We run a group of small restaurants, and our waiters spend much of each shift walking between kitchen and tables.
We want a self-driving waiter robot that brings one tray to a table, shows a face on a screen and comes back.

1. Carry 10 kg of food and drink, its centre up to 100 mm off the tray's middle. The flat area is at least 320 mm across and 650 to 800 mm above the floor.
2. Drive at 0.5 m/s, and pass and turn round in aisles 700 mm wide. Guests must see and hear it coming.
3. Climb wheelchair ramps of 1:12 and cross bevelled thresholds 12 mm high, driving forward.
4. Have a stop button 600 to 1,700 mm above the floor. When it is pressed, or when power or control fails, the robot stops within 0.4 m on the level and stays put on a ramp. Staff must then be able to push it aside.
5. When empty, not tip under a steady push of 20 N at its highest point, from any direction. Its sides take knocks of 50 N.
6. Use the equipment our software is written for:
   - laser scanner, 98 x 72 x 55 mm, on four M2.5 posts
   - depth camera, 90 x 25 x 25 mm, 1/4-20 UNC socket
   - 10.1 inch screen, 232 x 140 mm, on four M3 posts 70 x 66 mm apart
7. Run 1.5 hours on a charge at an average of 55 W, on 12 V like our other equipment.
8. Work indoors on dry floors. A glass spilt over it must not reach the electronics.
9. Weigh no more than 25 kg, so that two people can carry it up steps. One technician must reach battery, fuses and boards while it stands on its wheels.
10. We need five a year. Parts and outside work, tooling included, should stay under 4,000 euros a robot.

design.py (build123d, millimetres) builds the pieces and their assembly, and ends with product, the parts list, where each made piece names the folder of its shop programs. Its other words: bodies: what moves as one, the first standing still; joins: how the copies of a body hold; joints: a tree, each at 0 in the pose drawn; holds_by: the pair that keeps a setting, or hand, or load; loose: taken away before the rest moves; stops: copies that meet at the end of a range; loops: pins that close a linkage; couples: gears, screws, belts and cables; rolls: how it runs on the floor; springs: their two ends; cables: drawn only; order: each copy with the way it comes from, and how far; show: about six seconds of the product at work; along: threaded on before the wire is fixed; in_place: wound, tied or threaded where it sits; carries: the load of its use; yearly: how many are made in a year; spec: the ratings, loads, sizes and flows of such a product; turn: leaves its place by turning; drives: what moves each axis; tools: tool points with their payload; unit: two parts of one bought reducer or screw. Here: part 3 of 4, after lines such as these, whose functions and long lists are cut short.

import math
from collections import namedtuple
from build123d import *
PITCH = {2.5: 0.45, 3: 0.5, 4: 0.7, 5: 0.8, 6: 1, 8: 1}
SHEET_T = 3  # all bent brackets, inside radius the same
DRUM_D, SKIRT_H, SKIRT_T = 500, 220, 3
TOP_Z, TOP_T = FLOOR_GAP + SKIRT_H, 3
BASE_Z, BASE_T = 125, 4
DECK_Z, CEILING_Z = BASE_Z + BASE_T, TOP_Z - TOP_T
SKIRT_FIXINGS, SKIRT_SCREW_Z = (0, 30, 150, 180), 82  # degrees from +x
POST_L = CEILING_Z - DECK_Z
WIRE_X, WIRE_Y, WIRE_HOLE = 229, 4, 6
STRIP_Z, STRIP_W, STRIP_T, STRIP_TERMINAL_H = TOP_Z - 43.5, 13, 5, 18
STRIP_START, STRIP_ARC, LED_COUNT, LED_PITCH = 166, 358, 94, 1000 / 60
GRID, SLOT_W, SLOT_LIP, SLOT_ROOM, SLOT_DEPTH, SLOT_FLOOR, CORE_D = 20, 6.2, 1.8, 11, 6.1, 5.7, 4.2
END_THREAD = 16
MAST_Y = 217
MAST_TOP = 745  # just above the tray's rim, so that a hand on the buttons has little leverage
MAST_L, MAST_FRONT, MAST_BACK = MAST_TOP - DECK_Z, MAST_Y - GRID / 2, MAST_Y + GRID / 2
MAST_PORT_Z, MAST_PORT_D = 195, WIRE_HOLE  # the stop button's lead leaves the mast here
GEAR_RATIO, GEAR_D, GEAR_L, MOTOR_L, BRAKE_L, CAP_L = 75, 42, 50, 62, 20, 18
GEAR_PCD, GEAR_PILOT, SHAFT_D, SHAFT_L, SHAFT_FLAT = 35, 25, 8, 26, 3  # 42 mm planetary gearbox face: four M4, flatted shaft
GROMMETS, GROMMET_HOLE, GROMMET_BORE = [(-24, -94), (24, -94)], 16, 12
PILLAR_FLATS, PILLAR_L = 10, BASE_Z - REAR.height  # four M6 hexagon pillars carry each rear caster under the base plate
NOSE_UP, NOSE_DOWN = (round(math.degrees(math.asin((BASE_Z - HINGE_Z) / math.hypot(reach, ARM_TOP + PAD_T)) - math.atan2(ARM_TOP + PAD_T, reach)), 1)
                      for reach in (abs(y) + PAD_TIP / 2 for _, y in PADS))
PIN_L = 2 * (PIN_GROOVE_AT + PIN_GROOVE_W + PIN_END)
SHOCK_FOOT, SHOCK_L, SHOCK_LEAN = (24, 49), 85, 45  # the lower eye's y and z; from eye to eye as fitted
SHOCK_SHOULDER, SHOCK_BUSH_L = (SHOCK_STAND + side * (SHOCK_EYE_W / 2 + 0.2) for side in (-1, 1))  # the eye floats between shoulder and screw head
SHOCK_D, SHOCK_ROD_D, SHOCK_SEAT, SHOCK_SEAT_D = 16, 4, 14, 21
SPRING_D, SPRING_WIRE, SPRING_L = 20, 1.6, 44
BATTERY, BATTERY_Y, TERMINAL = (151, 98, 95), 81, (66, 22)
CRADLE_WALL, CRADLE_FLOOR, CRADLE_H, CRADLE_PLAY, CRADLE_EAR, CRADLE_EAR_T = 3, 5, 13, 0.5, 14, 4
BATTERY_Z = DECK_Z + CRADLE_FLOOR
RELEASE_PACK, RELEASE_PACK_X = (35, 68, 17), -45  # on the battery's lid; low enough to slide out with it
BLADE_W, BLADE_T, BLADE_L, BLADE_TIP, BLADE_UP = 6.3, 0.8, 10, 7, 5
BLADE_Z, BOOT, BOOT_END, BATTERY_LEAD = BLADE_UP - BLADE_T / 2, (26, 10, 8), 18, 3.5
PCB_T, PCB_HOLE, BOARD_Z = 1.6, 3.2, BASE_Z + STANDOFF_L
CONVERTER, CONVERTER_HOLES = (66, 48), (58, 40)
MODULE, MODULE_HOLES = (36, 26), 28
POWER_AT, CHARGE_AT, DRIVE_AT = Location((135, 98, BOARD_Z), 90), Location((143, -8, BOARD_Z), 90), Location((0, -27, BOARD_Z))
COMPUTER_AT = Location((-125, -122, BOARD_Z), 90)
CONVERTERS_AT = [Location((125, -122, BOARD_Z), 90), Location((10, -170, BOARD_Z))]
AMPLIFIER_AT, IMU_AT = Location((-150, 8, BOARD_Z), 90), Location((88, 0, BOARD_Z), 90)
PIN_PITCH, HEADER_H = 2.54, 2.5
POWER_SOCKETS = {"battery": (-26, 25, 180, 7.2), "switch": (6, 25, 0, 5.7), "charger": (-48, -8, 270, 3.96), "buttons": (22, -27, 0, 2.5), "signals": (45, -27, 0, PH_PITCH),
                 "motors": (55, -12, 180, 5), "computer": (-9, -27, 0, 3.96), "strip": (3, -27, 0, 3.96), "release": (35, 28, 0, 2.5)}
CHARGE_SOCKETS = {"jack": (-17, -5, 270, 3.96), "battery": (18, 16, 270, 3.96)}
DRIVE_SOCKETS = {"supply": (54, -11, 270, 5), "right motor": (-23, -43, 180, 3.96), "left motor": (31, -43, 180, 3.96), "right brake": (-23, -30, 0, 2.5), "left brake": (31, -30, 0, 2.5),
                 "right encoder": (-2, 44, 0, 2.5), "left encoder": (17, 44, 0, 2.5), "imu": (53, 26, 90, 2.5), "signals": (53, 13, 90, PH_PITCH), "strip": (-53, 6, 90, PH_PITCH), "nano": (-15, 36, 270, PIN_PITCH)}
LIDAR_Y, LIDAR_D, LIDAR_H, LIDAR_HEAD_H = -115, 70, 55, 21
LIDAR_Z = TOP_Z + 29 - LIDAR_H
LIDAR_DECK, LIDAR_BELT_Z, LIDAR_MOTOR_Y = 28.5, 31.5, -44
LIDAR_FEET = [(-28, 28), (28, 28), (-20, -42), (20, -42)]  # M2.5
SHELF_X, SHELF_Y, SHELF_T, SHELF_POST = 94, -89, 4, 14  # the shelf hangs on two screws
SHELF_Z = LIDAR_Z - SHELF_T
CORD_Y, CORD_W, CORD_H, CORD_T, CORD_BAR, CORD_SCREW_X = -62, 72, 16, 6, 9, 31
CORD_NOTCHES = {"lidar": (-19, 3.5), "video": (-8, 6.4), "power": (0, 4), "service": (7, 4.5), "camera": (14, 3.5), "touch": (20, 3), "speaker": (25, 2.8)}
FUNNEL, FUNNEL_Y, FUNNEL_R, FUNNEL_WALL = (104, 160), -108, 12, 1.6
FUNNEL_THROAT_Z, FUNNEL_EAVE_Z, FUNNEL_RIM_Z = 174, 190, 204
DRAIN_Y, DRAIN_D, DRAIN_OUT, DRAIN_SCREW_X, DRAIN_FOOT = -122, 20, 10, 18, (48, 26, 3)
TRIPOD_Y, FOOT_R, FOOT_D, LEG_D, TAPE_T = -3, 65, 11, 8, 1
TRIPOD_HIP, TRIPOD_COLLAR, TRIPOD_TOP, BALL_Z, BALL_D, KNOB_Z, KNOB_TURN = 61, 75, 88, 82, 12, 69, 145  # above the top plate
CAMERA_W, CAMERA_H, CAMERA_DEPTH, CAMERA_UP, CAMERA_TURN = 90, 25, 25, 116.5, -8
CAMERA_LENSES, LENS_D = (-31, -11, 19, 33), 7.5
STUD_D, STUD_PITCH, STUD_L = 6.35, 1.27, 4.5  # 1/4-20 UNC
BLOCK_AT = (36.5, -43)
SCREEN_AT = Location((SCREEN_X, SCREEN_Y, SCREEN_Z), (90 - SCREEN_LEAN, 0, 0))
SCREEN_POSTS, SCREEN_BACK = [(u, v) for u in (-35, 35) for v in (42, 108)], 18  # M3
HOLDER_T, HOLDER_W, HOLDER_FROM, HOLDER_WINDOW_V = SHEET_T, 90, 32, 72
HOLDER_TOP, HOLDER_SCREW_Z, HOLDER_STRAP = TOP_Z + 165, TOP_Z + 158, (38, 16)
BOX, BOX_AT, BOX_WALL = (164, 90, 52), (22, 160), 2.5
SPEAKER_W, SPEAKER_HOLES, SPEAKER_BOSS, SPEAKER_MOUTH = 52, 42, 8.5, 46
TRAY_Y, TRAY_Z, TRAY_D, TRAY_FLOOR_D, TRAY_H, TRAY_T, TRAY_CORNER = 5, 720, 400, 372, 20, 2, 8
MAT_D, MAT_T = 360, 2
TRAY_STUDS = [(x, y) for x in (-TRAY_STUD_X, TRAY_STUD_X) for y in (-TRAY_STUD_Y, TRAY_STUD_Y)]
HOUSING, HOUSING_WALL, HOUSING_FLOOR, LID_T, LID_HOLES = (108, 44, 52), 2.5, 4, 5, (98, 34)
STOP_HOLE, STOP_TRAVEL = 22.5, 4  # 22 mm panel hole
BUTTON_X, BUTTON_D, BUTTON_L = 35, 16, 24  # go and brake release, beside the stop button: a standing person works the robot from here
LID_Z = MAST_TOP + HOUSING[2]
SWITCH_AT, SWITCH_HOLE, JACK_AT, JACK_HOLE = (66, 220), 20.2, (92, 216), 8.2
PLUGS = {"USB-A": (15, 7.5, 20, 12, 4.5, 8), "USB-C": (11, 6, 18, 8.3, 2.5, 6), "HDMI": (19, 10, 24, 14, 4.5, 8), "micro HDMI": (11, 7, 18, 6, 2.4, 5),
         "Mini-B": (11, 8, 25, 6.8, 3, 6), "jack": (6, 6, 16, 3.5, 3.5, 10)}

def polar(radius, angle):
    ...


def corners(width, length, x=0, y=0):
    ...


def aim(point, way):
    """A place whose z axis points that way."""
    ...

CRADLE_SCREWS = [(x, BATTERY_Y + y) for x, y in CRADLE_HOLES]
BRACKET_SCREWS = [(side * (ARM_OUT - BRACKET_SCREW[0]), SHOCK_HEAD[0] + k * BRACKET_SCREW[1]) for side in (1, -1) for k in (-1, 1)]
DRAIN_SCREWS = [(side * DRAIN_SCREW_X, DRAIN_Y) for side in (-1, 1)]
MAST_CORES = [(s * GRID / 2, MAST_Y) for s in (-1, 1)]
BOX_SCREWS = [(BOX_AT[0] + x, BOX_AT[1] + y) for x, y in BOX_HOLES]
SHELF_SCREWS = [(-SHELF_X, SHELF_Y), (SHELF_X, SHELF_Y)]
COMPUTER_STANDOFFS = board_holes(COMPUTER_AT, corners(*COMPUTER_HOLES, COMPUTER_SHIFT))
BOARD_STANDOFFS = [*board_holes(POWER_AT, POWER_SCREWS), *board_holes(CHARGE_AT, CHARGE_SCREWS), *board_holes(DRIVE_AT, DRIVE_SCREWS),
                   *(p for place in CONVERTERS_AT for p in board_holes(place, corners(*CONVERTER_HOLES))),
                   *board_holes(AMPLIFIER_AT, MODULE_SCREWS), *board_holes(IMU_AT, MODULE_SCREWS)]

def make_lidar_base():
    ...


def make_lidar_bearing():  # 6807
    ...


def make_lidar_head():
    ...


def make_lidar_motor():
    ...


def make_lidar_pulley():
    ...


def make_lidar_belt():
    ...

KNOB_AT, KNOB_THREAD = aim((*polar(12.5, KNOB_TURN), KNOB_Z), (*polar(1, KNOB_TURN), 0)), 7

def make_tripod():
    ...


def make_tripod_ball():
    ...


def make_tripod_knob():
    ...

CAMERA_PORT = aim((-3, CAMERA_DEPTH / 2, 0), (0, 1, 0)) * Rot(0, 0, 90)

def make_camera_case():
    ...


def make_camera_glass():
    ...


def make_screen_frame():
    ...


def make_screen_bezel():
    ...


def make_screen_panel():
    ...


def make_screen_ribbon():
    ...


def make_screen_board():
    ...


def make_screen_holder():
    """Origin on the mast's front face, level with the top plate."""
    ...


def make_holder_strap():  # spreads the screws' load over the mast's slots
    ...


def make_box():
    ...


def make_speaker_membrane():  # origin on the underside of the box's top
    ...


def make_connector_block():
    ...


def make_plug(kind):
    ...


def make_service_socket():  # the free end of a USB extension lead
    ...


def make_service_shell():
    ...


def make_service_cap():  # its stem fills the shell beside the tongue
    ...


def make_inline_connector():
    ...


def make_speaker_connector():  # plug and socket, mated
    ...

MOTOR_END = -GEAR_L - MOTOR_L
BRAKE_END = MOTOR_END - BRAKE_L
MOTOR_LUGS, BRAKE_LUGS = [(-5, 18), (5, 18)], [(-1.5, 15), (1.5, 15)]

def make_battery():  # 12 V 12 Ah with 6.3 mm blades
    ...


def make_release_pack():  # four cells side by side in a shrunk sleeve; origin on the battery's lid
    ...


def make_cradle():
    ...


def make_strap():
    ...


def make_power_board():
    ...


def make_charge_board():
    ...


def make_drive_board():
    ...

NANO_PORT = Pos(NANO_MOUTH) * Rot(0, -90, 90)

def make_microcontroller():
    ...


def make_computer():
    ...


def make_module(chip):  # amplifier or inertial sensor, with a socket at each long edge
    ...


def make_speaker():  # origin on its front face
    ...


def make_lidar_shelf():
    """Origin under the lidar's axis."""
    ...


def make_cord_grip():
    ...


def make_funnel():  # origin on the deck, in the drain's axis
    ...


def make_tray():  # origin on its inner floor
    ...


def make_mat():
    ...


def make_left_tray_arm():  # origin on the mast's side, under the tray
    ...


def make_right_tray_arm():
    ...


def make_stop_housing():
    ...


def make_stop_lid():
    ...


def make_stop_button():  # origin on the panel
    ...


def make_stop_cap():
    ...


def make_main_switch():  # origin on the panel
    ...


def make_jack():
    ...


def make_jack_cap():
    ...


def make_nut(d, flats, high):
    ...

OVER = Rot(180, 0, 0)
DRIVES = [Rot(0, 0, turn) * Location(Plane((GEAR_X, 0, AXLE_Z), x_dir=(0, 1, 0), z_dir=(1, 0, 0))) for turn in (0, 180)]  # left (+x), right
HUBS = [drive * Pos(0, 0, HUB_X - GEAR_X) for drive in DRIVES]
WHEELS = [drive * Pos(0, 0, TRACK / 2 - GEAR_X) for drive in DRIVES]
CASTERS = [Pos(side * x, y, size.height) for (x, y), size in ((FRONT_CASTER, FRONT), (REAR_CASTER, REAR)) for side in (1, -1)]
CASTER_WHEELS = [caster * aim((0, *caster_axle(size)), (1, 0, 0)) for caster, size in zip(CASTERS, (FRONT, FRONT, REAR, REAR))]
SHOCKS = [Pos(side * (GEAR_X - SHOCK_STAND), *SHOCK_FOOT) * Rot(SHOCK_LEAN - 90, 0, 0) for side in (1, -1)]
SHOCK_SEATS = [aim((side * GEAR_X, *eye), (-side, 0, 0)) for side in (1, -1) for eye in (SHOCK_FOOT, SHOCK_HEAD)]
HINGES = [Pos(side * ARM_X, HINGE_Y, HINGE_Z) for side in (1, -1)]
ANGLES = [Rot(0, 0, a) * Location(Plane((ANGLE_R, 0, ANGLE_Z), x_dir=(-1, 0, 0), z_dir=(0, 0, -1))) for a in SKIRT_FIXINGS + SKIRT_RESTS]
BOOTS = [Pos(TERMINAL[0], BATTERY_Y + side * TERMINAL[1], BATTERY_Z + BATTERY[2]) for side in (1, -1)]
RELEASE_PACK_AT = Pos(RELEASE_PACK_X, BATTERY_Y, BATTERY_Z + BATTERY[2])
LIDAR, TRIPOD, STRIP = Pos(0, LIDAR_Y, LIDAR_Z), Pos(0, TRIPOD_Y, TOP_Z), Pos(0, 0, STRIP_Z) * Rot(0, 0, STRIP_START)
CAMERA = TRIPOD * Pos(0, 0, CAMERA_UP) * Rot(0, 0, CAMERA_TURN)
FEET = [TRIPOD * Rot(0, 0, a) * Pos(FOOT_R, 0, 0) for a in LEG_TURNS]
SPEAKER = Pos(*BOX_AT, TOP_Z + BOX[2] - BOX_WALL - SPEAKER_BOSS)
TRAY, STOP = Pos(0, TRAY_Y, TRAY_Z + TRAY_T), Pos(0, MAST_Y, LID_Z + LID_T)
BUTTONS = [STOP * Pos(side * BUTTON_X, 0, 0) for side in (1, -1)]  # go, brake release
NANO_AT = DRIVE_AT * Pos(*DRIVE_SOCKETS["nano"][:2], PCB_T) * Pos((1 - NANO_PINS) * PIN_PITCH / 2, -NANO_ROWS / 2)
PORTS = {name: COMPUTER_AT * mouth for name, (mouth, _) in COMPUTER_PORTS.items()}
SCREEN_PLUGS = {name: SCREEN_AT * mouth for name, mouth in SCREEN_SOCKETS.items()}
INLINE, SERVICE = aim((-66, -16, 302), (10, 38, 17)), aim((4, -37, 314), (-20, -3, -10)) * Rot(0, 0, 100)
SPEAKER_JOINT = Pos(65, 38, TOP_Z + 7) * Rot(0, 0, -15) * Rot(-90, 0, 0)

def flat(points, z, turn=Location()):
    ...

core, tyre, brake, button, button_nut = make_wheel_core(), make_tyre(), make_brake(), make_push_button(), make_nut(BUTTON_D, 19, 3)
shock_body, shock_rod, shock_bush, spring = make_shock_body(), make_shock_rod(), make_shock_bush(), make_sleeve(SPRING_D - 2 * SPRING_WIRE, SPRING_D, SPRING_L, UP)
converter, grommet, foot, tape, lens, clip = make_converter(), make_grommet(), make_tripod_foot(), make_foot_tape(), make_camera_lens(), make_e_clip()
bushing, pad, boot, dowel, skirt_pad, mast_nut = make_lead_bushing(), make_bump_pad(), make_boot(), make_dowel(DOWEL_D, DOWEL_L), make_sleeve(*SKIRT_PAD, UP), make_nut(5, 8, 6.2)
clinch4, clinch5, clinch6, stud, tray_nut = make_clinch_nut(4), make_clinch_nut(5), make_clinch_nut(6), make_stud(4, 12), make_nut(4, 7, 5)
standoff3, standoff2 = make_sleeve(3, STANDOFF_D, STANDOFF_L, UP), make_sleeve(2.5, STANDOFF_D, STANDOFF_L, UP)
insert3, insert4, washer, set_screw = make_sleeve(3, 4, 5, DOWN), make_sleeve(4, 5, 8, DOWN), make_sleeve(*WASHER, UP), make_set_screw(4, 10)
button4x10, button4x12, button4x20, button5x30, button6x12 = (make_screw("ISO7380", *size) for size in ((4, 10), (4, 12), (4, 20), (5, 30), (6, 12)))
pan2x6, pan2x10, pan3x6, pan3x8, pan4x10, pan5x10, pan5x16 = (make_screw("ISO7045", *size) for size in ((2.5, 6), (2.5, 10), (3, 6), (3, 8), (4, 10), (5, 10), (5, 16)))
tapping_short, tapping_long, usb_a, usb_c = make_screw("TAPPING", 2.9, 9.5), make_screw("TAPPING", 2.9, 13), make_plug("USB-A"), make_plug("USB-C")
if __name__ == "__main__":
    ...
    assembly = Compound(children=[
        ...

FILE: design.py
        *[at * clinch5 for at in flat(BRACKET_SCREWS, BASE_Z - SHEET_T, OVER)],  # Bracket nut
        *[at * shock_body for at in SHOCKS],  # Shock body
        *[at * shock_rod for at in SHOCKS],  # Shock rod
        *[at * Pos(0, 0, SHOCK_SEAT) * spring for at in SHOCKS],  # Shock spring
        *[at * shock_bush for at in SHOCK_SEATS],  # Shock bush
        *[at * Pos(0, 0, -SHEET_T) * OVER * clinch4 for at in SHOCK_SEATS],  # Shock nut
        *[at * Pos(0, 0, SHOCK_BUSH_L) * button4x20 for at in SHOCK_SEATS],  # Shock screw
        Pos(0, BATTERY_Y, DECK_Z) * make_cradle(),  # Cradle-1
        *[at * clinch4 for at in flat(CRADLE_SCREWS, BASE_Z, OVER)],  # Cradle nut
        *[at * pan4x10 for at in flat(CRADLE_SCREWS, DECK_Z + CRADLE_EAR_T)],  # Cradle screw
        Pos(0, BATTERY_Y, BATTERY_Z) * make_battery(),  # Battery-1
        *[at * boot for at in BOOTS],  # Terminal boot
        RELEASE_PACK_AT * make_release_pack(),  # Release pack-1
        Pos(0, BATTERY_Y, BASE_Z - SHEET_T) * make_strap(),  # Battery strap-1
        POWER_AT * make_power_board(),  # Power board-1
        CHARGE_AT * make_charge_board(),  # Charge board-1
        DRIVE_AT * make_drive_board(),  # Drive board-1
        NANO_AT * make_microcontroller(),  # Microcontroller-1
        *[at * converter for at in CONVERTERS_AT],  # Converter

        COMPUTER_AT * make_computer(),  # Computer-1
        AMPLIFIER_AT * make_module((10, 6, 2)),  # Amplifier-1
        IMU_AT * make_module((4, 4, 1)),  # Inertial sensor-1
        *[at * standoff3 for at in flat(BOARD_STANDOFFS, BASE_Z)],  # Board standoff
        *[at * pan3x6 for at in flat(BOARD_STANDOFFS, BOARD_Z + PCB_T)],  # Board screw
        *[at * standoff2 for at in flat(COMPUTER_STANDOFFS, BASE_Z)],  # Computer standoff
        *[at * pan2x6 for at in flat(COMPUTER_STANDOFFS, BOARD_Z + PCB_T)],  # Computer screw
        *[at * grommet for at in flat(GROMMETS, BASE_Z)],  # Grommet
        *[at * bushing for at in (aim((0, MAST_FRONT, MAST_PORT_Z), (0, -1, 0)), Pos(-WIRE_X, WIRE_Y, CEILING_Z) * OVER)],  # Lead bushing
        *[PORTS[name] * usb_a for name in ("drive", "service", "camera", "touch")],  # USB plug
        *[at * usb_c for at in (PORTS["power"], SCREEN_PLUGS["power"], SCREEN_PLUGS["touch"], CAMERA * CAMERA_PORT)],  # USB-C plug
        PORTS["video"] * make_plug("micro HDMI"),  # Micro HDMI plug-1
        PORTS["audio"] * make_plug("jack"),  # Audio plug-1
        SCREEN_PLUGS["video"] * make_plug("HDMI"),  # HDMI plug-1
        INLINE * make_inline_connector(),  # Inline connector-1
        NANO_AT * NANO_PORT * make_plug("Mini-B"),  # Mini-B plug-1
        SERVICE * make_service_socket(),  # Service socket-1
        SERVICE * make_service_shell(),  # Service shell-1
        SERVICE * make_service_cap(),  # Service cap-1
        SPEAKER_JOINT * make_speaker_connector(),  # Speaker connector-1
        Pos(0, DRAIN_Y, DECK_Z) * make_funnel(),  # Drip funnel-1
        *[at * tapping_long for at in flat(DRAIN_SCREWS, BASE_Z, OVER)],  # Funnel screw
        Pos(0, LIDAR_Y, SHELF_Z) * make_lidar_shelf(),  # Lidar shelf-1
        Pos(0, CORD_Y, SHELF_Z) * make_cord_grip(),  # Cord grip-1
        *[aim((side * CORD_SCREW_X, CORD_Y + CORD_T, SHELF_Z + CORD_H / 2), (0, 1, 0)) * tapping_long for side in (-1, 1)],  # Grip screw
        *[at * insert4 for at in flat(SHELF_SCREWS, CEILING_Z)],  # Shelf insert
        *[at * pan4x10 for at in flat(SHELF_SCREWS, TOP_Z)],  # Shelf screw
        LIDAR * make_lidar_base(),  # Lidar base-1
        LIDAR * Pos(0, 0, LIDAR_DECK + 1) * make_lidar_bearing(),  # Lidar bearing-1
        LIDAR * make_lidar_head(),  # Lidar head-1
        LIDAR * Pos(0, LIDAR_MOTOR_Y, LIDAR_DECK - 4) * make_lidar_motor(),  # Lidar motor-1
        LIDAR * Pos(0, LIDAR_MOTOR_Y, LIDAR_BELT_Z) * make_lidar_pulley(),  # Lidar pulley-1
        LIDAR * Pos(0, 0, LIDAR_BELT_Z) * make_lidar_belt(),  # Lidar belt-1
        *[LIDAR * at * pan2x10 for at in flat(LIDAR_FEET, -SHELF_T, OVER)],  # Lidar screw
        TRIPOD * make_tripod(),  # Tripod-1
        *[at * Pos(0, 0, TAPE_T) * foot for at in FEET],  # Tripod foot
        *[Pos(at.position) * tape for at in FEET],  # Foot tape
        TRIPOD * Pos(0, 0, BALL_Z) * make_tripod_ball(),  # Tripod ball-1
        TRIPOD * KNOB_AT * make_tripod_knob(),  # Tripod knob-1
        CAMERA * make_camera_case(),  # Camera case-1
        CAMERA * make_camera_glass(),  # Camera glass-1
        *[CAMERA * aim((x, 1.5 - CAMERA_DEPTH / 2, 0), (0, -1, 0)) * lens for x in CAMERA_LENSES],  # Camera lens
        SCREEN_AT * make_screen_frame(),  # Screen frame-1
        SCREEN_AT * make_screen_bezel(),  # Screen bezel-1
        SCREEN_AT * make_screen_panel(),  # Screen panel-1
        SCREEN_AT * make_screen_ribbon(),  # Screen ribbon-1
        SCREEN_AT * make_screen_board(),  # Screen board-1
        Pos(0, MAST_FRONT, TOP_Z) * make_screen_holder(),  # Screen holder-1
        *[SCREEN_AT * at * pan3x8 for at in flat(SCREEN_POSTS, -SCREEN_BACK - HOLDER_T, OVER)],  # Screen screw
        *[aim((x, MAST_FRONT - HOLDER_T, HOLDER_SCREW_Z), (0, -1, 0)) * clinch5 for x, _ in MAST_CORES],  # Holder nut
        Pos(0, MAST_BACK, HOLDER_SCREW_Z) * Rot(-90, 0, 0) * make_holder_strap(),  # Holder strap-1
        *[aim((x, MAST_BACK + SHEET_T, HOLDER_SCREW_Z), (0, 1, 0)) * button5x30 for x, _ in MAST_CORES],  # Holder screw
        Pos(*BOX_AT, TOP_Z) * make_box(),  # Speaker box-1
        Pos(*BOX_AT, TOP_Z + BOX[2] - BOX_WALL) * make_speaker_membrane(),  # Speaker membrane-1
        *[at * insert3 for at in flat(BOX_SCREWS, TOP_Z, OVER)],  # Box insert
        *[at * pan3x8 for at in flat(BOX_SCREWS, CEILING_Z, OVER)],  # Box screw
        SPEAKER * make_speaker(),  # Speaker-1
        *[SPEAKER * at * tapping_short for at in flat(corners(SPEAKER_HOLES, SPEAKER_HOLES), -2, OVER)],  # Speaker screw
        Pos(*BLOCK_AT, TOP_Z) * make_connector_block(),  # Connector block-1
        Pos(GRID, MAST_Y, TRAY_Z) * make_left_tray_arm(),  # Left tray arm-1
        Pos(-GRID, MAST_Y, TRAY_Z) * make_right_tray_arm(),  # Right tray arm-1
        TRAY * make_tray(),  # Tray-1
        TRAY * make_mat(),  # Tray mat-1
        *[TRAY * at * stud for at in flat(TRAY_STUDS, 0, OVER)],  # Tray stud
        *[TRAY * at * tray_nut for at in flat(TRAY_STUDS, -TRAY_T - SHEET_T, OVER)],  # Tray nut
        Pos(0, MAST_Y, MAST_TOP) * make_stop_housing(),  # Stop housing-1
        Pos(0, MAST_Y, LID_Z) * make_stop_lid(),  # Stop lid-1
        *[STOP * at * tapping_long for at in flat(corners(*LID_HOLES), 0)],  # Lid screw
        STOP * make_stop_button(),  # Stop button-1
        STOP * make_stop_cap(),  # Stop button cap-1
        STOP * Pos(0, 0, -LID_T) * OVER * make_nut(22, 26, 4),  # Stop button nut-1
        BUTTONS[0] * button,  # Go button-1
        BUTTONS[1] * button,  # Release button-1
        *[at * Pos(0, 0, -LID_T) * OVER * button_nut for at in BUTTONS],  # Button nut
        Pos(*SWITCH_AT, TOP_Z) * make_main_switch(),  # Main switch-1
        Pos(*SWITCH_AT, CEILING_Z) * OVER * make_nut(20, 23, 3),  # Switch nut-1
        Pos(*JACK_AT, TOP_Z) * make_jack(),  # Charging jack-1
        Pos(*JACK_AT, TOP_Z) * make_jack_cap(),  # Jack cap-1
        Pos(*JACK_AT, CEILING_Z) * OVER * make_nut(8, 13, 4),  # Jack nut-1
    ])


# ---------------------------------------------------------------- product
PX, NX, PY, NY, PZ, NZ = [1, 0, 0], [-1, 0, 0], [0, 1, 0], [0, -1, 0], [0, 0, 1], [0, 0, -1]


def xyz(vector):
    return [round(v, 2) for v in vector]


def some(name, first, last):
    return [f"{name}-{k}" for k in range(first, last + 1)]


def one(*names, copy=1):
    return [f"{name}-{copy}" for name in names]


def put(copies, way=None, travel=30):
    return {"put": copies, "from": xyz(way), "travel": travel} if way else {"put": copies}


def made(folder, material, finish, **more):
    return {"folder": folder, "material": material, "finish": finish, **more}


def bought(name, finish, material, grams, **more):
    return {"bought": name, "finish": finish, "material": material, "grams": grams, **more}


def thread(d, start, end, male=False, pitch=None):
    return {"male": male, "d": d, "pitch": pitch or PITCH[d], "from": list(start), "to": list(end)}


def hinge(name, on, moves, at, axis, **more):
    return {"name": name, "type": "hinge", "on": on, "moves": moves, "at": xyz(at), "axis": axis, **more}


# A lead's end is (point, the way the lead leaves it).
def socket(board, sockets, name, pin=0):
    u, v, turn, pitch = sockets[name]
    return (board * Pos(u, v, PCB_T) * Rot(0, 0, turn) * Pos(pin * pitch, 0, 0)).position, Vector(PZ)


def outlet(place, point, way=PZ):
    return (place * Pos(*point)).position, (place * Pos(*way)).position - place.position


def plug_end(place, kind):
    return outlet(place, (0, 0, PLUGS[kind][2]))


def lead(d, colour, start, between, end, first="frame", last="frame"):
    """between: points, or (point, way) where the way is fixed. first, last: the bodies that carry its ends."""
    points = [Vector(p[0] if len(p) == 2 else p) for p in (start, *between, end)]
    ways = [Vector(p[1]) if len(p) == 2 else (b - a).normalized() + (c - b).normalized() for p, a, b, c in zip(between, points, points[1:], points[2:])]
    ways = [Vector(start[1]), *ways, -Vector(end[1])]
    through = [["frame", xyz(p), xyz(w.normalized())] for p, w in zip(points, ways)]
    through[0][0], through[-1][0] = first, last
    return {"d": d, "finish": f"{colour} plastic", "through": through}


def pair(d, starts, between, ends, apart, colours=("red", "black"), first="frame"):
    """Two cores side by side."""
    return [lead(d, colour, start, [tuple(Vector(p) + Vector(apart) * side) for p in between], end, first) for colour, start, end, side in zip(colours, starts, ends, (0.5, -0.5))]


def power(name):
    return [socket(POWER_AT, POWER_SOCKETS, name, pin) for pin in (0, 1)]


def drive(name):
    return [socket(DRIVE_AT, DRIVE_SOCKETS, name, pin) for pin in (0, 1)]


def terminals(converter, side):
    return [outlet(converter, (side * CONVERTER[0] / 2, y, PCB_T + 4), (side, 0, 0)) for y in (2.5, -2.5)]


def module_pin(module, x, side):
    return outlet(module, (x, side * (MODULE[1] - 7) / 2, PCB_T + 7))


def strip_pole(turn, way):
    return (*polar(DRUM_D / 2 + STRIP_T / 2, STRIP_START - turn), STRIP_Z + way * STRIP_TERMINAL_H / 2), (0, 0, way)


def gripped(name, dx=0, dy=0):
    """The straight piece of a lead in the cord grip, upward."""
    return [((CORD_NOTCHES[name][0] + dx, CORD_Y + dy, z), PZ) for z in (SHELF_Z, SHELF_Z + CORD_H)]


def through_rim(dx, dy):
    return [((dx - WIRE_X, WIRE_Y + dy, z), PZ) for z in (CEILING_Z - 10, TOP_Z + 1)]


def drive_leads(k, side, s):
    """From the rocking arm, in a slack bight under the base plate, up through the grommet."""
    lugs = [outlet(DRIVES[k], (x, y, MOTOR_END - 6), NZ) for x, y in MOTOR_LUGS[::s]]
    tags = [outlet(DRIVES[k], (x, y + 2, BRAKE_END + 5), PY) for x, y in BRAKE_LUGS[::s]]
    x, y = GROMMETS[1]
    motor, brake, encoder = (socket(DRIVE_AT, DRIVE_SOCKETS, f"{side} {name}", pin) for name, pin in (("motor", 0.5), ("brake", 0.5), ("encoder", 1.5)))

    def rising(dy):
        return [(s * x, y + dy, z) for z in (BASE_Z - 6, DECK_Z + 6, 150)]
    to_motor = [(s * 36, -9, 97), (s * 27, -30, 94), (s * 26, -66, 90), (s * x, y + 8, 101), *rising(3.2), (motor[0].X, motor[0].Y - 10, 162)]
    to_brake = [(s * 44, -8, 104), (s * 36, -32, 102), (s * 33, -68, 86), (s * (x + 3), y + 5, 96), *rising(0.6), (s * x, y + 10, 166), (brake[0].X, brake[0].Y - 8, 164)]
    to_encoder = [(s * 11, -8, 65), (s * 10, -34, 66), (s * 17, -72, 72), (s * (x - 1), y + 1, 94), *rising(-2.8), (s * (x - 5), y + 8, 169), (s * 12, -60, 172), (encoder[0].X, encoder[0].Y - 20, 170)]
    return [*pair(2.4, lugs, to_motor, drive(f"{side} motor"), (2.5, 0, 0), first=f"{side} arm"),
            *pair(1.4, tags, to_brake, drive(f"{side} brake"), (-1.5, 0, 0), ("violet", "violet"), f"{side} arm"),
            lead(3.5, "grey", outlet(DRIVES[k], (0, -10.2, BRAKE_END - CAP_L + 1.5), NZ), to_encoder, encoder, f"{side} arm")]


def button_lead(k, colour, end):
    """One of six cores, from the power board through the gusset's window and up inside the mast, in front of its bolts."""
    dx, dy = polar(1.2, 60 * k)
    start = socket(POWER_AT, POWER_SOCKETS, "buttons", k)
    return lead(1.2, colour, start,
                [(156, start[0].Y + 8, 186), (100, 160 + dx, 204 + dy), (30, 176 + dx, 196 + dy), (6 + dx, 184 + dx, MAST_PORT_Z + dy), *[((dx, y, MAST_PORT_Z + dy), PY) for y in (MAST_FRONT - 8, MAST_FRONT + 3)],
                 *[((dx, MAST_Y - ahead - dy, z), PZ) for ahead, z in ((0, MAST_PORT_Z + 9), (5, MAST_PORT_Z + 30), (5, TRAY_Z), (0, MAST_TOP + HOUSING_FLOOR))], (0.6 * end[0].X + dx, end[0].Y - dy, MAST_TOP + 15)], end)


def lidar_lead(k, colour):
    """One of seven cores, from the lidar's socket over the rim of the opening and down to the computer's header."""
    x, (dx, dy) = -13 + 1.5 * k, polar(1.2 * (k > 0), 60 * k)
    return lead(1.2, colour, outlet(LIDAR, (x, 35, LIDAR_DECK - 10), PY),
                [(x, -74, 260), (x - 1, -71, 277), (-20, -56 + dy, 288 + 1.2 * k), (-35 - dx, -50 + dy, 283 + k), (-32 - dx, -54 + dy, 272), (-21 + dx, -59 + dy, 258),
                 *[(p, NZ) for p, _ in gripped("lidar", dx, dy)[::-1]], (-24 + dx, -66 + dy, 206), (-35, -72 + 1.3 * k, 195), (RIM_LEFT, -80 + 1.5 * k, FUNNEL_RIM_Z + 2),
                 (-110, -116 + 2 * k, 202), (-146, -153 + PIN_PITCH * k, 178)],
                outlet(COMPUTER_AT, (-34 + PIN_PITCH * k, 25.5, PCB_T + 8.5)))


def block(x, top):
    return outlet(Pos(*BLOCK_AT, TOP_Z), (x, 0, 10)) if top else outlet(Pos(*BLOCK_AT, TOP_Z), (x, 3, 7), PY)


RIM_LEFT = -FUNNEL[0] / 2
SIDES = (("left", 1, PX), ("right", 2, NX))
# The casters: what carries them, their pieces' name and their copy
CORNERS = (("left front", "left arm", "Caster", 1), ("right front", "right arm", "Caster", 2), ("left rear", "frame", "Rear caster", 1), ("right rear", "frame", "Rear caster", 2))
GEARMOTOR = "DC motor 12 V 25 W with 42 mm planetary gearbox 75:1, power-off brake 0.02 N m and Hall encoder"
WHEEL, CASTER, REAR_CASTER_UNIT = "drive wheel 150 x 32, rubber on nylon", "swivel plate castor 75 mm, 105 high", "swivel plate castor 60 mm, 85 high, 15 offset"
SHOCK, SERVICE_LEAD = "oil shock absorber 95 mm, 25 mm stroke, 2 N s/mm, with its spring of 2 N/mm and bushes", "USB-A socket of an extension lead"
LIDAR_UNIT, TRIPOD_UNIT = "360 degree laser scanner with belt motor, 5 V 2.5 W (RPLIDAR A1)", "mini tripod with locking ball head, 1/4-20"
CAMERA_UNIT, SCREEN_UNIT = "depth camera USB 3, 5 V 3.5 W (RealSense D435)", "10.1 inch HDMI touch screen, 5 V 4 W"
STRIP_UNIT, STOP_UNIT = "self-adhesive LED strip WS2812B in a sleeve, 5 V 28 W, 60 a metre", "emergency stop switch 22 mm, latching, normally closed, 5 A"
ALU, ALU_BAR, STEEL = "aluminium 5052-H32", "aluminium 6061-T6", "mild steel S235"
END_THREADS = {length: [thread(5, (x, 0, z), (x, 0, z + way * END_THREAD)) for x in xs for z, way in ((0, 1), (length, -1))] for length, xs in ((POST_L, [0]), (MAST_L, [x for x, _ in MAST_CORES]))}
STANDARD = {
    "CLINCH M4": ["Angle nut", "Cradle nut", "Shock nut"], "CLINCH M5": ["Base nut", "Holder nut", "Gusset nut", "Bridge nut", "Bracket nut"], "CLINCH M6": ["Caster nut"],
    "ISO4762 M4x16": ["Clamp screw"], "ISO4762 M5x10": ["Base screw"], "ISO4762 M5x12": ["Gusset screw"], "ISO4762 M5x16": ["End screw"], "ISO4762 M5x20": ["Mast foot screw"],
    "ISO4762 M5x55": ["Mast bolt"], "ISO4762 M6x10": ["Caster screw"],
    "ISO7380 M4x10": ["Gearbox screw"], "ISO7380 M4x12": ["Wheel screw", "Skirt screw"], "ISO7380 M4x20": ["Shock screw"], "ISO7380 M5x30": ["Holder screw"], "ISO7380 M6x12": ["Pillar screw"],
    "ISO7045 M2.5x6": ["Computer screw"], "ISO7045 M2.5x10": ["Lidar screw"], "ISO7045 M3x6": ["Board screw"], "ISO7045 M3x8": ["Screen screw", "Box screw"],
    "ISO7045 M4x10": ["Cradle screw", "Shelf screw"], "ISO7045 M5x10": ["Gusset top screw"], "ISO7045 M5x16": ["Top screw"], "ISO4026 M4x10": ["Set screw"],
    "TAPPING 2.9x9.5": ["Speaker screw"], "TAPPING 2.9x13": ["Lid screw", "Grip screw", "Funnel screw"], "ISO10511 M4": ["Tray nut"], "ISO7040 M5": ["Mast nut"], "ISO4035 M8x1": ["Jack nut"],
    "ISO7089 M4": ["Wheel washer"], "NYLON M4": ["Skirt washer"], "ISO2338 4x8": ["Bridge dowel"],
    "STANDOFF M3x12": ["Board standoff"], "STANDOFF M2.5x12": ["Computer standoff"], "STUD M4x12": ["Tray stud"], "INSERT M3x5": ["Box insert"], "INSERT M4x8": ["Shelf insert"],
    "DIN6799 6": ["Pin clip"], "FOOT 12x8": ["Bump pad"], "JACK 5.5x2.1": ["Charging jack"]}
CASTER_PARTS, REAR_CASTER_PARTS = ([f"{name} {part}" for part in ("plate", "fork", "wheel", "tread")] for name in ("Caster", "Rear caster"))
CAMERA_PARTS = [*one("Camera case", "Camera glass"), *some("Camera lens", 1, 4)]
STANDOFFS = some("Board standoff", 1, len(BOARD_STANDOFFS)) + some("Computer standoff", 1, 4)
SCREEN_FRONT = outlet(SCREEN_AT, (0, 0, 0))[1]


def two(name, k):
    return some(name, 2 * k - 1, 2 * k)


def four(name, k):
    return some(name, 4 * k - 3, 4 * k)


def arm_group(side, k, out):
    hub = HUBS[k - 1]
    return [{"group": f"{side} bridge", "steps": [put([f"Arm bridge-{k}"]), put(two("Bridge nut", k), NZ, 50), put(two("Bridge dowel", k), PZ)]},
            {"group": f"{side} arm", "steps": [
                put([f"{side.title()} caster arm-1"]), put(four("Caster nut", k) + two("Bump pad", k), PZ), put([f"Shock nut-{2 * k - 1}"], out),
                *[{"put": [copy], "path": [[way * 10, 0, 0], [0, 0, -60]]} for copy, way in zip(two("Bush", k), (-1, 1))],
                put([f"@{side} bridge"], PZ, 80), put([f"Hinge pin-{k}"], out, PIN_L + 5), put(two("Pin clip", k), PZ),
                put([*one("Gearbox", "Output shaft", "Motor", "Rotor", "Brake", "Encoder", "Encoder cap", copy=k), *two("Output bearing", k)], -Vector(out), 160),
                put(four("Gearbox screw", k), out), put([f"Hub-{k}"], out),
                put([f"Set screw-{k}"], outlet(hub, (0, 0, 0), NY)[1], 20), put([f"Clamp screw-{k}"], outlet(hub, (0, 0, 0), PX)[1]),
                put(one("Wheel core", "Tyre", copy=k), out, 50), put(four("Wheel washer", k), out), put(four("Wheel screw", k), out),
                put(one(*CASTER_PARTS, copy=k), NZ, 40), put(four("Caster screw", k), NZ)]},
            put([f"@{side} arm"], NZ, 70), put(two("Base screw", k + 4), PZ),
            {"group": f"{side} bracket", "steps": [put([f"Shock bracket-{k}"]), put(two("Bracket nut", k), NZ), put([f"Shock nut-{2 * k}"], out)]},
            put([f"@{side} bracket"], NZ), put(two("Base screw", k + 6), PZ),
            put([*one("Shock body", "Shock rod", "Shock spring", copy=k), *two("Shock bush", k)], -Vector(out), 20), put(two("Shock screw", k), -Vector(out))]


def angle_group(k):
    inward = outlet(ANGLES[k - 1], (0, 0, 0), PX)[1]
    nut = [put([f"Angle nut-{k}"], inward)] * (k <= len(SKIRT_FIXINGS))
    return [{"group": f"angle {k}", "steps": [put([f"Angle-{k}"]), *nut, put([f"Skirt pad-{k}"], -inward)]}, put([f"@angle {k}"], PZ, 70)]

def gusset_group(k, out):
    return [{"group": f"gusset {k}", "steps": [put([f"Mast gusset-{k}"]), put(two("Gusset nut", k), PZ), put([f"Gusset nut-{k + 4}"], NZ)]},
            {"put": [f"@gusset {k}"], "path": [[0, 0, 10], xyz(Vector(out) * 30)]}]


product = {
    "name": "Autonomous restaurant waiter robot",
    "yearly": 5,
    "pieces": {
        "Base plate": made("base_plate", ALU, "aluminium"),
        "Top plate": made("top_plate", ALU, "aluminium"),
        "Skirt": made("skirt", "ABS", "white plastic"),
        "Seam strip": made("seam_strip", "ABS", "white plastic"),
        "Post": made("post", "aluminium 6063-T6", "aluminium", threads=END_THREADS[POST_L]),
        "Mast": made("mast", "aluminium 6063-T6", "aluminium", threads=END_THREADS[MAST_L]),
        "Angle": made("angle", ALU, "aluminium"),
        "Mast gusset": made("mast_gusset", ALU, "aluminium"),
        "Keel": made("keel", ALU, "aluminium"),
        "Shock bracket": made("shock_bracket", ALU, "aluminium"),
        "Hub": made("hub", ALU_BAR, "aluminium"),
        "Left caster arm": made("left_caster_arm", STEEL, "zinc steel"),
        "Right caster arm": made("right_caster_arm", STEEL, "zinc steel"),
        "Arm bridge": made("arm_bridge", STEEL, "zinc steel"),
        "Hinge pin": made("hinge_pin", "stainless steel 303", "stainless steel"),
        "Bush": made("bush", "acetal (POM)", "white plastic"),
        "Cradle": made("cradle", "PETG", "#2a8c96 plastic"),
        "Power board": made("power_board", "FR4", "green plastic"),
        "Charge board": made("charge_board", "FR4", "green plastic"),
        "Drive board": made("drive_board", "FR4", "green plastic"),
        "Lidar shelf": made("lidar_shelf", "PETG", "#2a8c96 plastic"),
        "Drip funnel": made("drip_funnel", "PA12", "dark grey plastic"),
        "Screen holder": made("screen_holder", ALU, "aluminium"),
        "Holder strap": made("holder_strap", ALU, "aluminium"),
        "Cord grip": made("cord_grip", "PETG", "#2a8c96 plastic"),
        "Speaker box": made("speaker_box", "PETG", "white plastic"),
        "Left tray arm": made("left_tray_arm", ALU, "aluminium"),
        "Right tray arm": made("right_tray_arm", ALU, "aluminium"),
        "Tray": made("tray", "aluminium 3003-H14", "aluminium"),
        "Tray mat": made("tray_mat", "silicone", "light grey plastic"),
        "Stop housing": made("stop_housing", "PETG", "yellow plastic"),
        "Stop lid": made("stop_lid", "PETG", "yellow plastic"),
        "Gearbox": bought(GEARMOTOR, "steel", "steel", 190, threads=[thread(4, (*polar(GEAR_PCD / 2, 45 + 90 * k), 0), (*polar(GEAR_PCD / 2, 45 + 90 * k), -10)) for k in range(4)]),
        "Output bearing": bought(GEARMOTOR, "stainless steel", "steel", 12),
        "Output shaft": bought(GEARMOTOR, "steel", "steel", 150),
        "Motor": bought(GEARMOTOR, "black paint", "steel", 230),
        "Rotor": bought(GEARMOTOR, "copper", "steel", 140),
        "Brake": bought(GEARMOTOR, "zinc steel", "steel", 70),
        "Encoder": bought(GEARMOTOR, "green plastic", "FR4", 4),
        "Encoder cap": bought(GEARMOTOR, "black plastic", "ABS", 4),
        "Wheel core": bought(WHEEL, "light grey plastic", "PA6", 110),
        "Tyre": bought(WHEEL, "black rubber", "rubber", 190),
        "Caster plate": bought(CASTER, "zinc steel", "steel", 110),
        "Caster fork": bought(CASTER, "zinc steel", "steel", 130),
        "Caster wheel": bought(CASTER, "light grey plastic", "PP", 35),
        "Caster tread": bought(CASTER, "dark grey plastic", "TPU", 40),
        "Rear caster plate": bought(REAR_CASTER_UNIT, "zinc steel", "steel", 100),
        "Rear caster fork": bought(REAR_CASTER_UNIT, "zinc steel", "steel", 120),
        "Rear caster wheel": bought(REAR_CASTER_UNIT, "light grey plastic", "PP", 25),
        "Rear caster tread": bought(REAR_CASTER_UNIT, "dark grey plastic", "TPU", 30),
        "Caster pillar": bought("hexagon pillar M6 x 40, 10 across flats, tapped through", "zinc steel", "steel", 20, threads=[thread(6, (0, 0, 0), (0, 0, PILLAR_L))]),
        "Shock body": bought(SHOCK, "aluminium", "aluminium", 22),
        "Shock rod": bought(SHOCK, "steel", "steel", 12),
        "Shock spring": bought(SHOCK, "blackened steel", "spring steel", 7),
        "Shock bush": bought(SHOCK, "steel", "steel", 5),
        "Battery": bought("sealed lead-acid battery 12 V 12 Ah", "black plastic", "ABS", 3800),
        "Battery strap": bought("hook-and-loop strap 25 x 500", "blue plastic", "fabric", 12),
        "Release pack": bought("lithium battery pack 12 V 1.5 Ah, four CR123A side by side, with leads and adhesive tape", "blue plastic", "PVC", 70),
        "Converter": bought("DC-DC converter module 12 V to 5 V 6 A", "blue plastic", "FR4", 65),
        "Computer": bought("single-board computer with heat sink, 5 V 8 W (Raspberry Pi 4)", "green plastic", "FR4", 65),
        "Microcontroller": bought("microcontroller module with pin headers, 7 to 15 V 0.3 W (Arduino Nano)", "blue plastic", "FR4", 6),
        "Amplifier": bought("audio amplifier module 5 V 3 W", "red plastic", "FR4", 6),
        "Inertial sensor": bought("inertial sensor module I2C, 5 V 0.05 W", "blue plastic", "FR4", 4),
        "Speaker": bought("loudspeaker 52 mm, 4 ohm 3 W", "black paint", "steel", 60),
        "Grommet": bought("rubber grommet 16 x 12 for 4 mm sheet", "black rubber", "rubber", 1),
        "Lead bushing": bought("nylon snap bushing for a 6 mm hole", "white plastic", "PA6", 0.08),
        "USB plug": bought("USB-A plug of a lead", "black plastic", "PVC", 5),
        "Mini-B plug": bought("USB Mini-B plug of a lead", "blue plastic", "PVC", 3),
        "Service socket": bought(SERVICE_LEAD, "black plastic", "PVC", 5),
        "Service shell": bought(SERVICE_LEAD, "stainless steel", "steel", 1),
        "Service cap": bought("rubber dust plug for a USB-A socket", "black rubber", "rubber", 0.5),
        "Speaker membrane": bought("self-adhesive waterproof acoustic membrane 45 x 0.3", "white plastic", "TPU", 0.5),
        "USB-C plug": bought("USB-C plug of a lead", "black plastic", "PVC", 3),
        "Micro HDMI plug": bought("micro HDMI plug of a lead", "black plastic", "PVC", 3),
        "HDMI plug": bought("HDMI plug of a lead", "black plastic", "PVC", 8),
        "Audio plug": bought("3.5 mm plug of a lead", "black plastic", "PVC", 2),
        "Inline connector": bought("latching inline connector, 2 poles, 3 A", "black plastic", "PA6", 8),
        "Speaker connector": bought("wire-to-wire connector, 2 poles, 3 A", "white plastic", "PA6", 0.5),
        "Connector block": bought("self-adhesive terminal block, 2 poles, 6 A", "white plastic", "PA6", 5),
        "Light strip sleeve": bought(STRIP_UNIT, "clear", "silicone", 70),
        "LED tape": bought(STRIP_UNIT, "white plastic", "PET", 30),
        "Strip terminal": bought("self-adhesive plug-in terminal for LED strip, 3 poles, 6 A", "white plastic", "PA6", 1),
        "Lidar base": bought(LIDAR_UNIT, "black plastic", "ABS", 55, threads=[thread(2.5, (x, y, 0), (x, y, 8)) for x, y in LIDAR_FEET]),
        "Lidar bearing": bought(LIDAR_UNIT, "stainless steel", "steel", 27),
        "Lidar head": bought(LIDAR_UNIT, "#2b2b2b plastic", "ABS", 55),
        "Lidar motor": bought(LIDAR_UNIT, "zinc steel", "steel", 30),
        "Lidar pulley": bought(LIDAR_UNIT, "black plastic", "acetal (POM)", 2),
        "Lidar belt": bought(LIDAR_UNIT, "black rubber", "rubber", 1),
        "Tripod": bought(TRIPOD_UNIT, "aluminium", "aluminium", 45, threads=[thread(3, xyz(KNOB_AT.position), xyz(outlet(KNOB_AT, (0, 0, -KNOB_THREAD))[0]))]),
        "Tripod foot": bought(TRIPOD_UNIT, "dark grey plastic", "PVC", 1),
        "Tripod ball": bought(TRIPOD_UNIT, "stainless steel", "steel", 14, threads=[thread(STUD_D, (0, 0, CAMERA_UP - CAMERA_H / 2 - BALL_Z), (0, 0, CAMERA_UP - CAMERA_H / 2 - BALL_Z + STUD_L), True, STUD_PITCH)]),
        "Tripod knob": bought(TRIPOD_UNIT, "black plastic", "ABS", 2, threads=[thread(3, (0, 0, 0), (0, 0, -KNOB_THREAD), True)]),
        "Foot tape": bought("clear double-sided mounting tape 12 x 18 x 1", "clear", "acrylic", 0.2),
        "Camera case": bought(CAMERA_UNIT, "#c8c9c4 paint", "aluminium", 66, threads=[thread(STUD_D, (0, 0, -CAMERA_H / 2), (0, 0, STUD_L + 1.5 - CAMERA_H / 2), False, STUD_PITCH)]),
        "Camera glass": bought(CAMERA_UNIT, "black plastic", "PC", 4),
        "Camera lens": bought(CAMERA_UNIT, "grey plastic", "PC", 0.04),
        "Screen frame": bought(SCREEN_UNIT, "stainless steel", "steel", 230, threads=[thread(3, (u, v, -SCREEN_BACK), (u, v, 8 - SCREEN_BACK)) for u, v in SCREEN_POSTS]),
        "Screen bezel": bought(SCREEN_UNIT, "black plastic", "PC", 20),
        "Screen panel": bought(SCREEN_UNIT, "#a3a5a0 plastic", "PC", 150),
        "Screen ribbon": bought(SCREEN_UNIT, "copper", "PET", 1),
        "Screen board": bought(SCREEN_UNIT, "blue plastic", "FR4", 45),
        "Stop button": bought(STOP_UNIT, "black plastic", "PA6", 25, threads=[thread(22, (0, 0, 0), (0, 0, -14), True, 1)]),
        "Stop button cap": bought(STOP_UNIT, "red plastic", "PA6", 12),
        "Stop button nut": bought("panel nut M22x1", "black plastic", "PA6", 2, threads=[thread(22, (0, 0, 0), (0, 0, 4), False, 1)]),
        **{name: bought("momentary push switch 16 mm, normally open, 2 A", f"{colour} plastic", "PA6", 8, threads=[thread(BUTTON_D, (0, 0, 0), (0, 0, -12), True, 1)])
           for name, colour in (("Go button", "green"), ("Release button", "blue"))},
        "Button nut": bought("panel nut M16x1", "black plastic", "PA6", 0.5, threads=[thread(BUTTON_D, (0, 0, 0), (0, 0, 3), False, 1)]),
        "Main switch": bought("round rocker switch 20 mm, 12 V DC 20 A", "black plastic", "PA6", 8, threads=[thread(20, (0, 0, 0), (0, 0, -12), True, 1)]),
        "Switch nut": bought("panel nut M20x1", "black plastic", "PA6", 1, threads=[thread(20, (0, 0, 0), (0, 0, 3), False, 1)]),
        "Skirt pad": bought("self-adhesive rubber washer 4.5 x 16 x 2", "black rubber", "rubber", 0.4),
        "Terminal boot": bought("6.3 mm receptacle of a lead, in an insulating boot", "black plastic", "PVC", 3),
        "Jack cap": bought("dust cap for a 5.5 mm socket", "black rubber", "rubber", 0.4),
        **{name: {"bought": size, **({"finish": "zinc steel"} if size.startswith("ISO") else {})} for size, names in STANDARD.items() for name in names},
    },
    "bodies": {
        "frame": ["Base plate-1"],
        **{f"{side} wheel": [*one("Output shaft", "Hub", "Clamp screw", "Set screw", "Wheel core", "Tyre", copy=k), *some("Wheel washer", 4 * k - 3, 4 * k), *some("Wheel screw", 4 * k - 3, 4 * k)] for side, k, _ in SIDES},
        **{f"{side} rotor": [f"Rotor-{k}"] for side, k, _ in SIDES},
        **{f"{side} arm": [f"{side.title()} caster arm-1", *one("Gearbox", "Motor", "Brake", "Encoder", "Encoder cap", "Caster plate", copy=k), *two("Output bearing", k), *two("Bush", k), *two("Bump pad", k),
                           *four("Gearbox screw", k), *four("Caster nut", k), *four("Caster screw", k), *one("Shock bush", "Shock nut", "Shock screw", copy=2 * k - 1)] for side, k, _ in SIDES},
        **{f"{side} shock {part}": [f"Shock {part}-{k}"] for side, k, _ in SIDES for part in ("body", "rod")},
        **{f"{corner} fork": [f"{name} fork-{k}"] for corner, _, name, k in CORNERS},
        **{f"{corner} caster wheel": one(f"{name} wheel", f"{name} tread", copy=k) for corner, _, name, k in CORNERS},
        "lidar head": ["Lidar head-1"], "lidar pulley": ["Lidar pulley-1"],
        "camera": ["Tripod ball-1", *CAMERA_PARTS, "USB-C plug-4"],
        "stop cap": ["Stop button cap-1"], "jack cap": ["Jack cap-1"],
    },
    "joins": [
        ["Seam strip-1", "Skirt-1", "glue"], ["Light strip sleeve-1", "Skirt-1", "glue"], ["Strip terminal-1", "Skirt-1", "glue"],
        ["Connector block-1", "Top plate-1", "glue"], *[[f"Skirt pad-{k}", f"Angle-{k}", "glue"] for k in range(1, 7)],
        *[[f"Foot tape-{k}", other, "glue"] for k in (1, 2, 3) for other in ("Top plate-1", f"Tripod foot-{k}")],
        *[[copy, "Tripod-1", "press"] for copy in some("Tripod foot", 1, 3)],
        ["Lead bushing-1", "Mast-1", "press"], ["Lead bushing-2", "Top plate-1", "press"],  # they hold by small barbs
        *[[copy, "Base plate-1", "press"] for copy in some("Base nut", 1, 8) + some("Cradle nut", 1, 4) + STANDOFFS],
        *[[f"Angle nut-{k}", f"Angle-{k}", "press"] for k in range(1, 5)],
        *[[copy, f"Mast gusset-{k}", "press"] for k in (1, 2) for copy in [*two("Gusset nut", k), f"Gusset nut-{k + 4}"]],
        *[[copy, f"{side.title()} caster arm-1", "press"] for side, k, _ in SIDES for copy in [*four("Caster nut", k), *two("Bush", k), f"Shock nut-{2 * k - 1}"]],
        *[[copy, f"Shock bracket-{k}", "press"] for k in (1, 2) for copy in [*two("Bracket nut", k), f"Shock nut-{2 * k}"]],
        *[[copy, f"{side.title()} caster arm-1", "glue"] for side, k, _ in SIDES for copy in two("Bump pad", k)],
        *[[copy, f"Arm bridge-{k}", "press"] for k in (1, 2) for copy in two("Bridge nut", k) + two("Bridge dowel", k)],
        *[[copy, "Battery-1", "press"] for copy in some("Terminal boot", 1, 2)],
        ["Release pack-1", "Battery-1", "glue"], ["Speaker membrane-1", "Speaker box-1", "glue"], ["Service cap-1", "Service shell-1", "press"],
        *[[copy, "Screen holder-1", "press"] for copy in some("Holder nut", 1, 2)],
        *[[copy, "Tray-1", "press"] for copy in some("Tray stud", 1, 4)],
        *[[copy, "Speaker box-1", "press"] for copy in some("Box insert", 1, 4)],  # knurled inserts, melted in
        *[[copy, "Lidar shelf-1", "press"] for copy in some("Shelf insert", 1, 2)],  # melted in too
        *[[copy, "Computer-1", "press"] for copy in some("USB plug", 1, 4) + one("USB-C plug", "Micro HDMI plug", "Audio plug")],  # plugs hold by their sockets' springs
        *[[copy, "Screen board-1", "press"] for copy in some("USB-C plug", 2, 3) + ["HDMI plug-1"]], ["USB-C plug-4", "Camera case-1", "press"],  # these too
        ["Microcontroller-1", "Drive board-1", "solder"], ["Mini-B plug-1", "Microcontroller-1", "press"],
        *[[f"Hub-{k}", f"Output shaft-{k}", "clamp"] for k in (1, 2)],
        *[[copy, "Base plate-1", "snap"] for copy in some("Grommet", 1, 2)],
        *[[copy, f"Hinge pin-{k}", "snap"] for k in (1, 2) for copy in two("Pin clip", k)],
        ["Battery strap-1", "Battery-1", "tie"], ["Battery strap-1", "Keel-1", "tie"],  # a hook-and-loop strap drawn tight
        ["Tray mat-1", "Tray-1", "rests"],
    ],
    "joints": [
        # On a level floor the arms stand at 0; they swing over bumps, and to their pads when the robot is lifted.
        *[hinge(f"{side} arm", "frame", f"{side} arm", HINGES[k - 1].position, NX, range=[-NOSE_DOWN, NOSE_UP], lifted=True) for side, k, _ in SIDES],
        *[hinge(f"{side} shock", "frame", f"{side} shock body", outlet(SHOCKS[k - 1], (0, 0, SHOCK_L))[0], PX) for side, k, _ in SIDES],
        *[{"name": f"{side} shock stroke", "type": "slide", "on": f"{side} shock body", "moves": f"{side} shock rod", "at": xyz(at), "axis": xyz(way), "range": [-10, 15]}
          for side, k, _ in SIDES for at, way in [outlet(SHOCKS[k - 1], (0, 0, SHOCK_L / 2))]],
        *[hinge(f"{side} wheel", f"{side} arm", f"{side} wheel", WHEELS[k - 1].position, PX) for side, k, _ in SIDES],
        *[hinge(f"{side} rotor", f"{side} arm", f"{side} rotor", (DRIVES[k - 1] * Pos(0, 0, -GEAR_L)).position, PX) for side, k, _ in SIDES],
        *[hinge(f"{corner} swivel", body, f"{corner} fork", (at * Pos(0, 0, -13)).position, PZ) for (corner, body, *_), at in zip(CORNERS, CASTERS)],
        *[hinge(f"{corner} caster wheel", f"{corner} fork", f"{corner} caster wheel", at.position, PX) for (corner, *_), at in zip(CORNERS, CASTER_WHEELS)],
        hinge("lidar head", "frame", "lidar head", (0, LIDAR_Y, LIDAR_Z + LIDAR_BELT_Z), PZ),
        hinge("lidar pulley", "frame", "lidar pulley", (0, LIDAR_Y + LIDAR_MOTOR_Y, LIDAR_Z + LIDAR_BELT_Z), PZ),
        # Set by hand and locked by the knob, through a wedge inside the tripod; in its one slot the neck tips on to 90 degrees
        {"name": "ball head", "type": "ball", "on": "frame", "moves": "camera", "at": [0, TRIPOD_Y, TOP_Z + BALL_Z], "axis": PZ,
         "range": {"tilt": [-30, 30], "lean": [-30, 30], "turn": [-180, 180]}, "holds_by": ["Tripod-1", "Tripod ball-1"]},
        {"name": "stop button", "type": "slide", "on": "frame", "moves": "stop cap", "at": xyz(STOP.position), "axis": NZ, "range": [0, STOP_TRAVEL], "holds_by": ["Stop button-1", "Stop button cap-1"]},
        # The rubber cap sticks in the jack, and is pulled out for charging.
        {"name": "jack cap", "type": "slide", "on": "frame", "moves": "jack cap", "at": [*JACK_AT, TOP_Z], "axis": PZ, "range": [0, 20], "loose": True, "holds_by": ["Charging jack-1", "Jack cap-1"]},
    ],
    "stops": [*[{"joint": f"{side} arm", "at": at, "between": [copy, "Base plate-1"]} for side, k, _ in SIDES for at, copy in zip((NOSE_UP, -NOSE_DOWN), two("Bump pad", k))],
              {"joint": "stop button", "at": STOP_TRAVEL, "between": ["Stop button cap-1", "Stop button-1"]}],
    "loops": [{"between": [f"{side} shock rod", f"{side} arm"], "at": xyz(SHOCKS[k - 1].position), "axis": PX} for side, k, _ in SIDES],
    "springs": [{"copy": f"Shock spring-{k}", "from": [f"{side} shock rod", xyz(outlet(SHOCKS[k - 1], (0, 0, SHOCK_SEAT))[0])],
                 "to": [f"{side} shock body", xyz(outlet(SHOCKS[k - 1], (0, 0, SHOCK_SEAT + SPRING_L))[0])]} for side, k, _ in SIDES],
    "couples": [
        *[{"follows": f"{side} rotor", "drive": f"{side} wheel", "ratio": GEAR_RATIO, "between": [f"Rotor-{k}", f"Output shaft-{k}"], "unit": True} for side, k, _ in SIDES],
        {"follows": "lidar pulley", "drive": "lidar head", "between": ["Lidar pulley-1", "Lidar head-1"], "belt": "Lidar belt-1"}],
    # Each motor gives 0.05 N m at 4800 rpm and 3 A; through 75:1 at 65 % that is 2.4 N m at 0.5 m/s. Its bridge chops the current at 5.4 A, or 4 N m.
    # Loaded, the drive wheels carry 103 N, the front casters 91 and the rear ones 93. At a grip of 0.7 it climbs 11 mm forward and 4 mm backward; it turns round to take a threshold.
    # The control slows at 0.5 m/s2. The rear casters would lift at 2.5 m/s2 with the load centred, at 1.6 with it 100 forward; with it 100 behind, the robot stands 14 degrees or 2.5 m/s2 backward.
    "drives": [*[{"joint": f"{side} wheel", "by": [f"Motor-{k}", f"Rotor-{k}"], "rated": 2, "peak": 4, "speed": 384, "brake": True} for side, k, _ in SIDES],
               {"joint": "lidar head", "by": ["Lidar motor-1", "Lidar pulley-1"], "rated": 0.003, "peak": 0.008, "speed": 3600, "brake": False}],
    "rolls": {"along": NY, "wheels": [["left wheel", "Tyre-1"], ["right wheel", "Tyre-2"], *[[f"{corner} caster wheel", f"{name} tread-{k}"] for corner, _, name, k in CORNERS]]},
    "tools": [{"on": "Tray-1", "at": [0, TRAY_Y, TRAY_Z + TRAY_T + MAT_T], "payload_kg": 10}],
    "carries": [{"on": ["Tray mat-1"], "newtons": 100}],
    # Rails
    #   12 V bus: battery 12 V 12 Ah > F1 20 A > main switch > undervoltage switch, 17 A at peak. The battery has an XT60 plug and the switch a Mega-Fit, so they can't be swapped.
    #   The undervoltage switch cuts every load at 11.1 V and closes again at 12.1 V; the computer drives home at 11.8 V and shuts down at 11.4 V.
    #   Charging: a 15 V supply limited to 2 A > jack > charge board > F6 3 A > battery. It holds 14.4 V until 0.25 A flow, six hours at most, then floats at 13.65 V.
    #   Behind the charge board's diode the jack is dead without the supply; with it a white wire tells the microcontroller to keep the wheels still.
    #   12 V motors: bus > F2 15 A > drive board, 11 A at peak. Stop loop: motor rail > F5 1 A > stop button > coils of K1 and K2 and both brakes, 0.45 A.
    #   5 V computer: bus > F3 5 A > converter 1, 6 A: computer, screen, amplifier; lidar, camera and microcontroller through the computer.
    #   5 V strip: bus > F4 5 A > converter 2, 6 A: LED strip, 5.6 A at full white.
    # Who drives and reads what
    #   Left and right motor: a bridge of four transistors each, whose DRV8701P keeps the dead time and limits the current, then one pole of a relay and a red and black pair of 1.5 mm2.
    #   With both inputs low, as in a reset of the microcontroller, a bridge coasts. Left and right brake, 12 V 2 W: the relay's other pole and a violet pair.
    #   A watchdog keeps the bridges awake and the relays in only while the control loop pulses it every 47 ms or sooner and the stop loop stands above 9.3 V.
    #   So a reset, a hang, 200 ms without a command, the main switch and a blown F1, F2 or F5 all part the motors from their bridges and apply the brakes: the motors feed back 7 V at most.
    #   The stop button does the same, and apart from that cuts the supply of relays and brakes. The microcontroller reads the loop and both brakes' voltage, and starts again only on the go button.
    #   Go button, green: sends the robot on its round, confirms a delivery and re-arms it; tables are chosen over the wireless network, so that service needs no touch on the screen.
    #   Release button, blue: feeds the brakes through the relays' back contacts while it is held, to push the stopped robot.
    #   It draws on the bus or, through F7 1 A, on the release pack, behind a diode each, and so works when the bus is dead.
    #   The three buttons: a yellow, a blue and a green pair inside the mast; they and the charger's state reach the drive board by a grey four-core.
    #   That lead carries 12 V and has JST PH plugs, 2 A on 0.2 mm2; the 5 V leads of encoders and inertial sensor have JST XH, so it can't be swapped with them.
    #   Left and right encoder: microcontroller inputs, a grey four-core each. Inertial sensor: I2C, grey four-core. Strip data: blue wire with a two-pole JST PH, as the brakes have JST XH.
    #   Lidar: seven cores to the even pins 2 to 14 of the computer's header: scanner 5 V, motor 5 V, ground, RX, TX, MOTOCTL from the PWM pin, motor ground.
    #   Camera, touch and microcontroller: USB. The service lead brings the fourth USB port up to a socket, for a keyboard or a stick.
    #   Screen: HDMI and the red 5 V lead.
    #   Speaker: amplifier, yellow pair to the connector block, red and orange wires to a small connector, red and black pair to the box.
    #   The frame is tied to the battery's minus at one plated hole of the power board.
    #   Each 5 V lead from converter 1 has two cores, which end in both terminals
    "cables": [
        *[lead(BATTERY_LEAD, colour, outlet(at, (BLADE_TIP, 0, BLADE_Z), PX), [outlet(at, (BOOT_END, 0, BLADE_Z), PX), (108, y, 214), (110, end[0].Y, 176)], end)
          for colour, at, y, end in zip(("red", "black"), BOOTS, (88, 62), power("battery"))],
        *pair(1.5, [outlet(RELEASE_PACK_AT, (RELEASE_PACK[0] / 2, y, 9), PX) for y in (25, 27.5)],
              [(-2, 110, 239), (48, 118, 239), (78, 122, 236), (89, 126, 214), (89, 130, 185), (97, 132, 160)], power("release"), (0, -2.5, 0)),
        *pair(3.5, power("switch"), [(110, 107, 162), (106, 126, 188), (84, 192, 200)], [outlet(Pos(*SWITCH_AT, TOP_Z), (x, 0, -26), NZ) for x in (-4, 4)], (-5, -3, 0), ("red", "red")),
        *[lead(2, colour, socket(CHARGE_AT, CHARGE_SOCKETS, "battery", k), [(128 + 4 * k, 12, 156), (135 + 4 * k, 30, 167), (142 + 4 * k, 48, 156)], socket(POWER_AT, POWER_SOCKETS, "charger", k))
          for k, colour in enumerate(("red", "black", "white"))],
        *pair(2, [socket(CHARGE_AT, CHARGE_SOCKETS, "jack", pin) for pin in (0, 1)], [(154, -20, 180), (158, 30, 212), (138, 130, 220), (104, 196, 220)],
              [outlet(Pos(*JACK_AT, TOP_Z), (x, 0, -13), NZ) for x in (-1.5, 1.5)], (-2.2, 0, 0)),
        *[button_lead(2 * k + pole, colour, end) for k, (colour, ends) in enumerate((
            ("yellow", [outlet(STOP, (x, 0, -34), NZ) for x in (4, -4)]),
            ("blue", [outlet(BUTTONS[1], (0, y, -BUTTON_L), NZ) for y in (-3, 3)]),
            ("green", [outlet(BUTTONS[0], (0, y, -BUTTON_L), NZ) for y in (3, -3)]))) for pole, end in enumerate(ends)],
        *pair(3.2, power("motors"), [(144, 142, 178), (128, 70, 196), (102, 10, 204), (64, -34, 184)], drive("supply"), (0, 3, 3)),
        lead(3.5, "grey", socket(POWER_AT, POWER_SOCKETS, "signals", 1.5), [(168, 134, 180), (170, 70, 196), (120, -8, 184), (66, -12, 176)], socket(DRIVE_AT, DRIVE_SOCKETS, "signals", 1.5)),
        *pair(2.4, power("computer"), [(160, 74, 172), (150, 10, 170), (130, -50, 152)], terminals(CONVERTERS_AT[0], 1), (-3, 0, 0)),
        *pair(2.4, power("strip"), [(158, 86, 182), (140, 0, 182), (94, -90, 172), (76, -156, 150)], terminals(CONVERTERS_AT[1], 1), (0, 0, 3)),
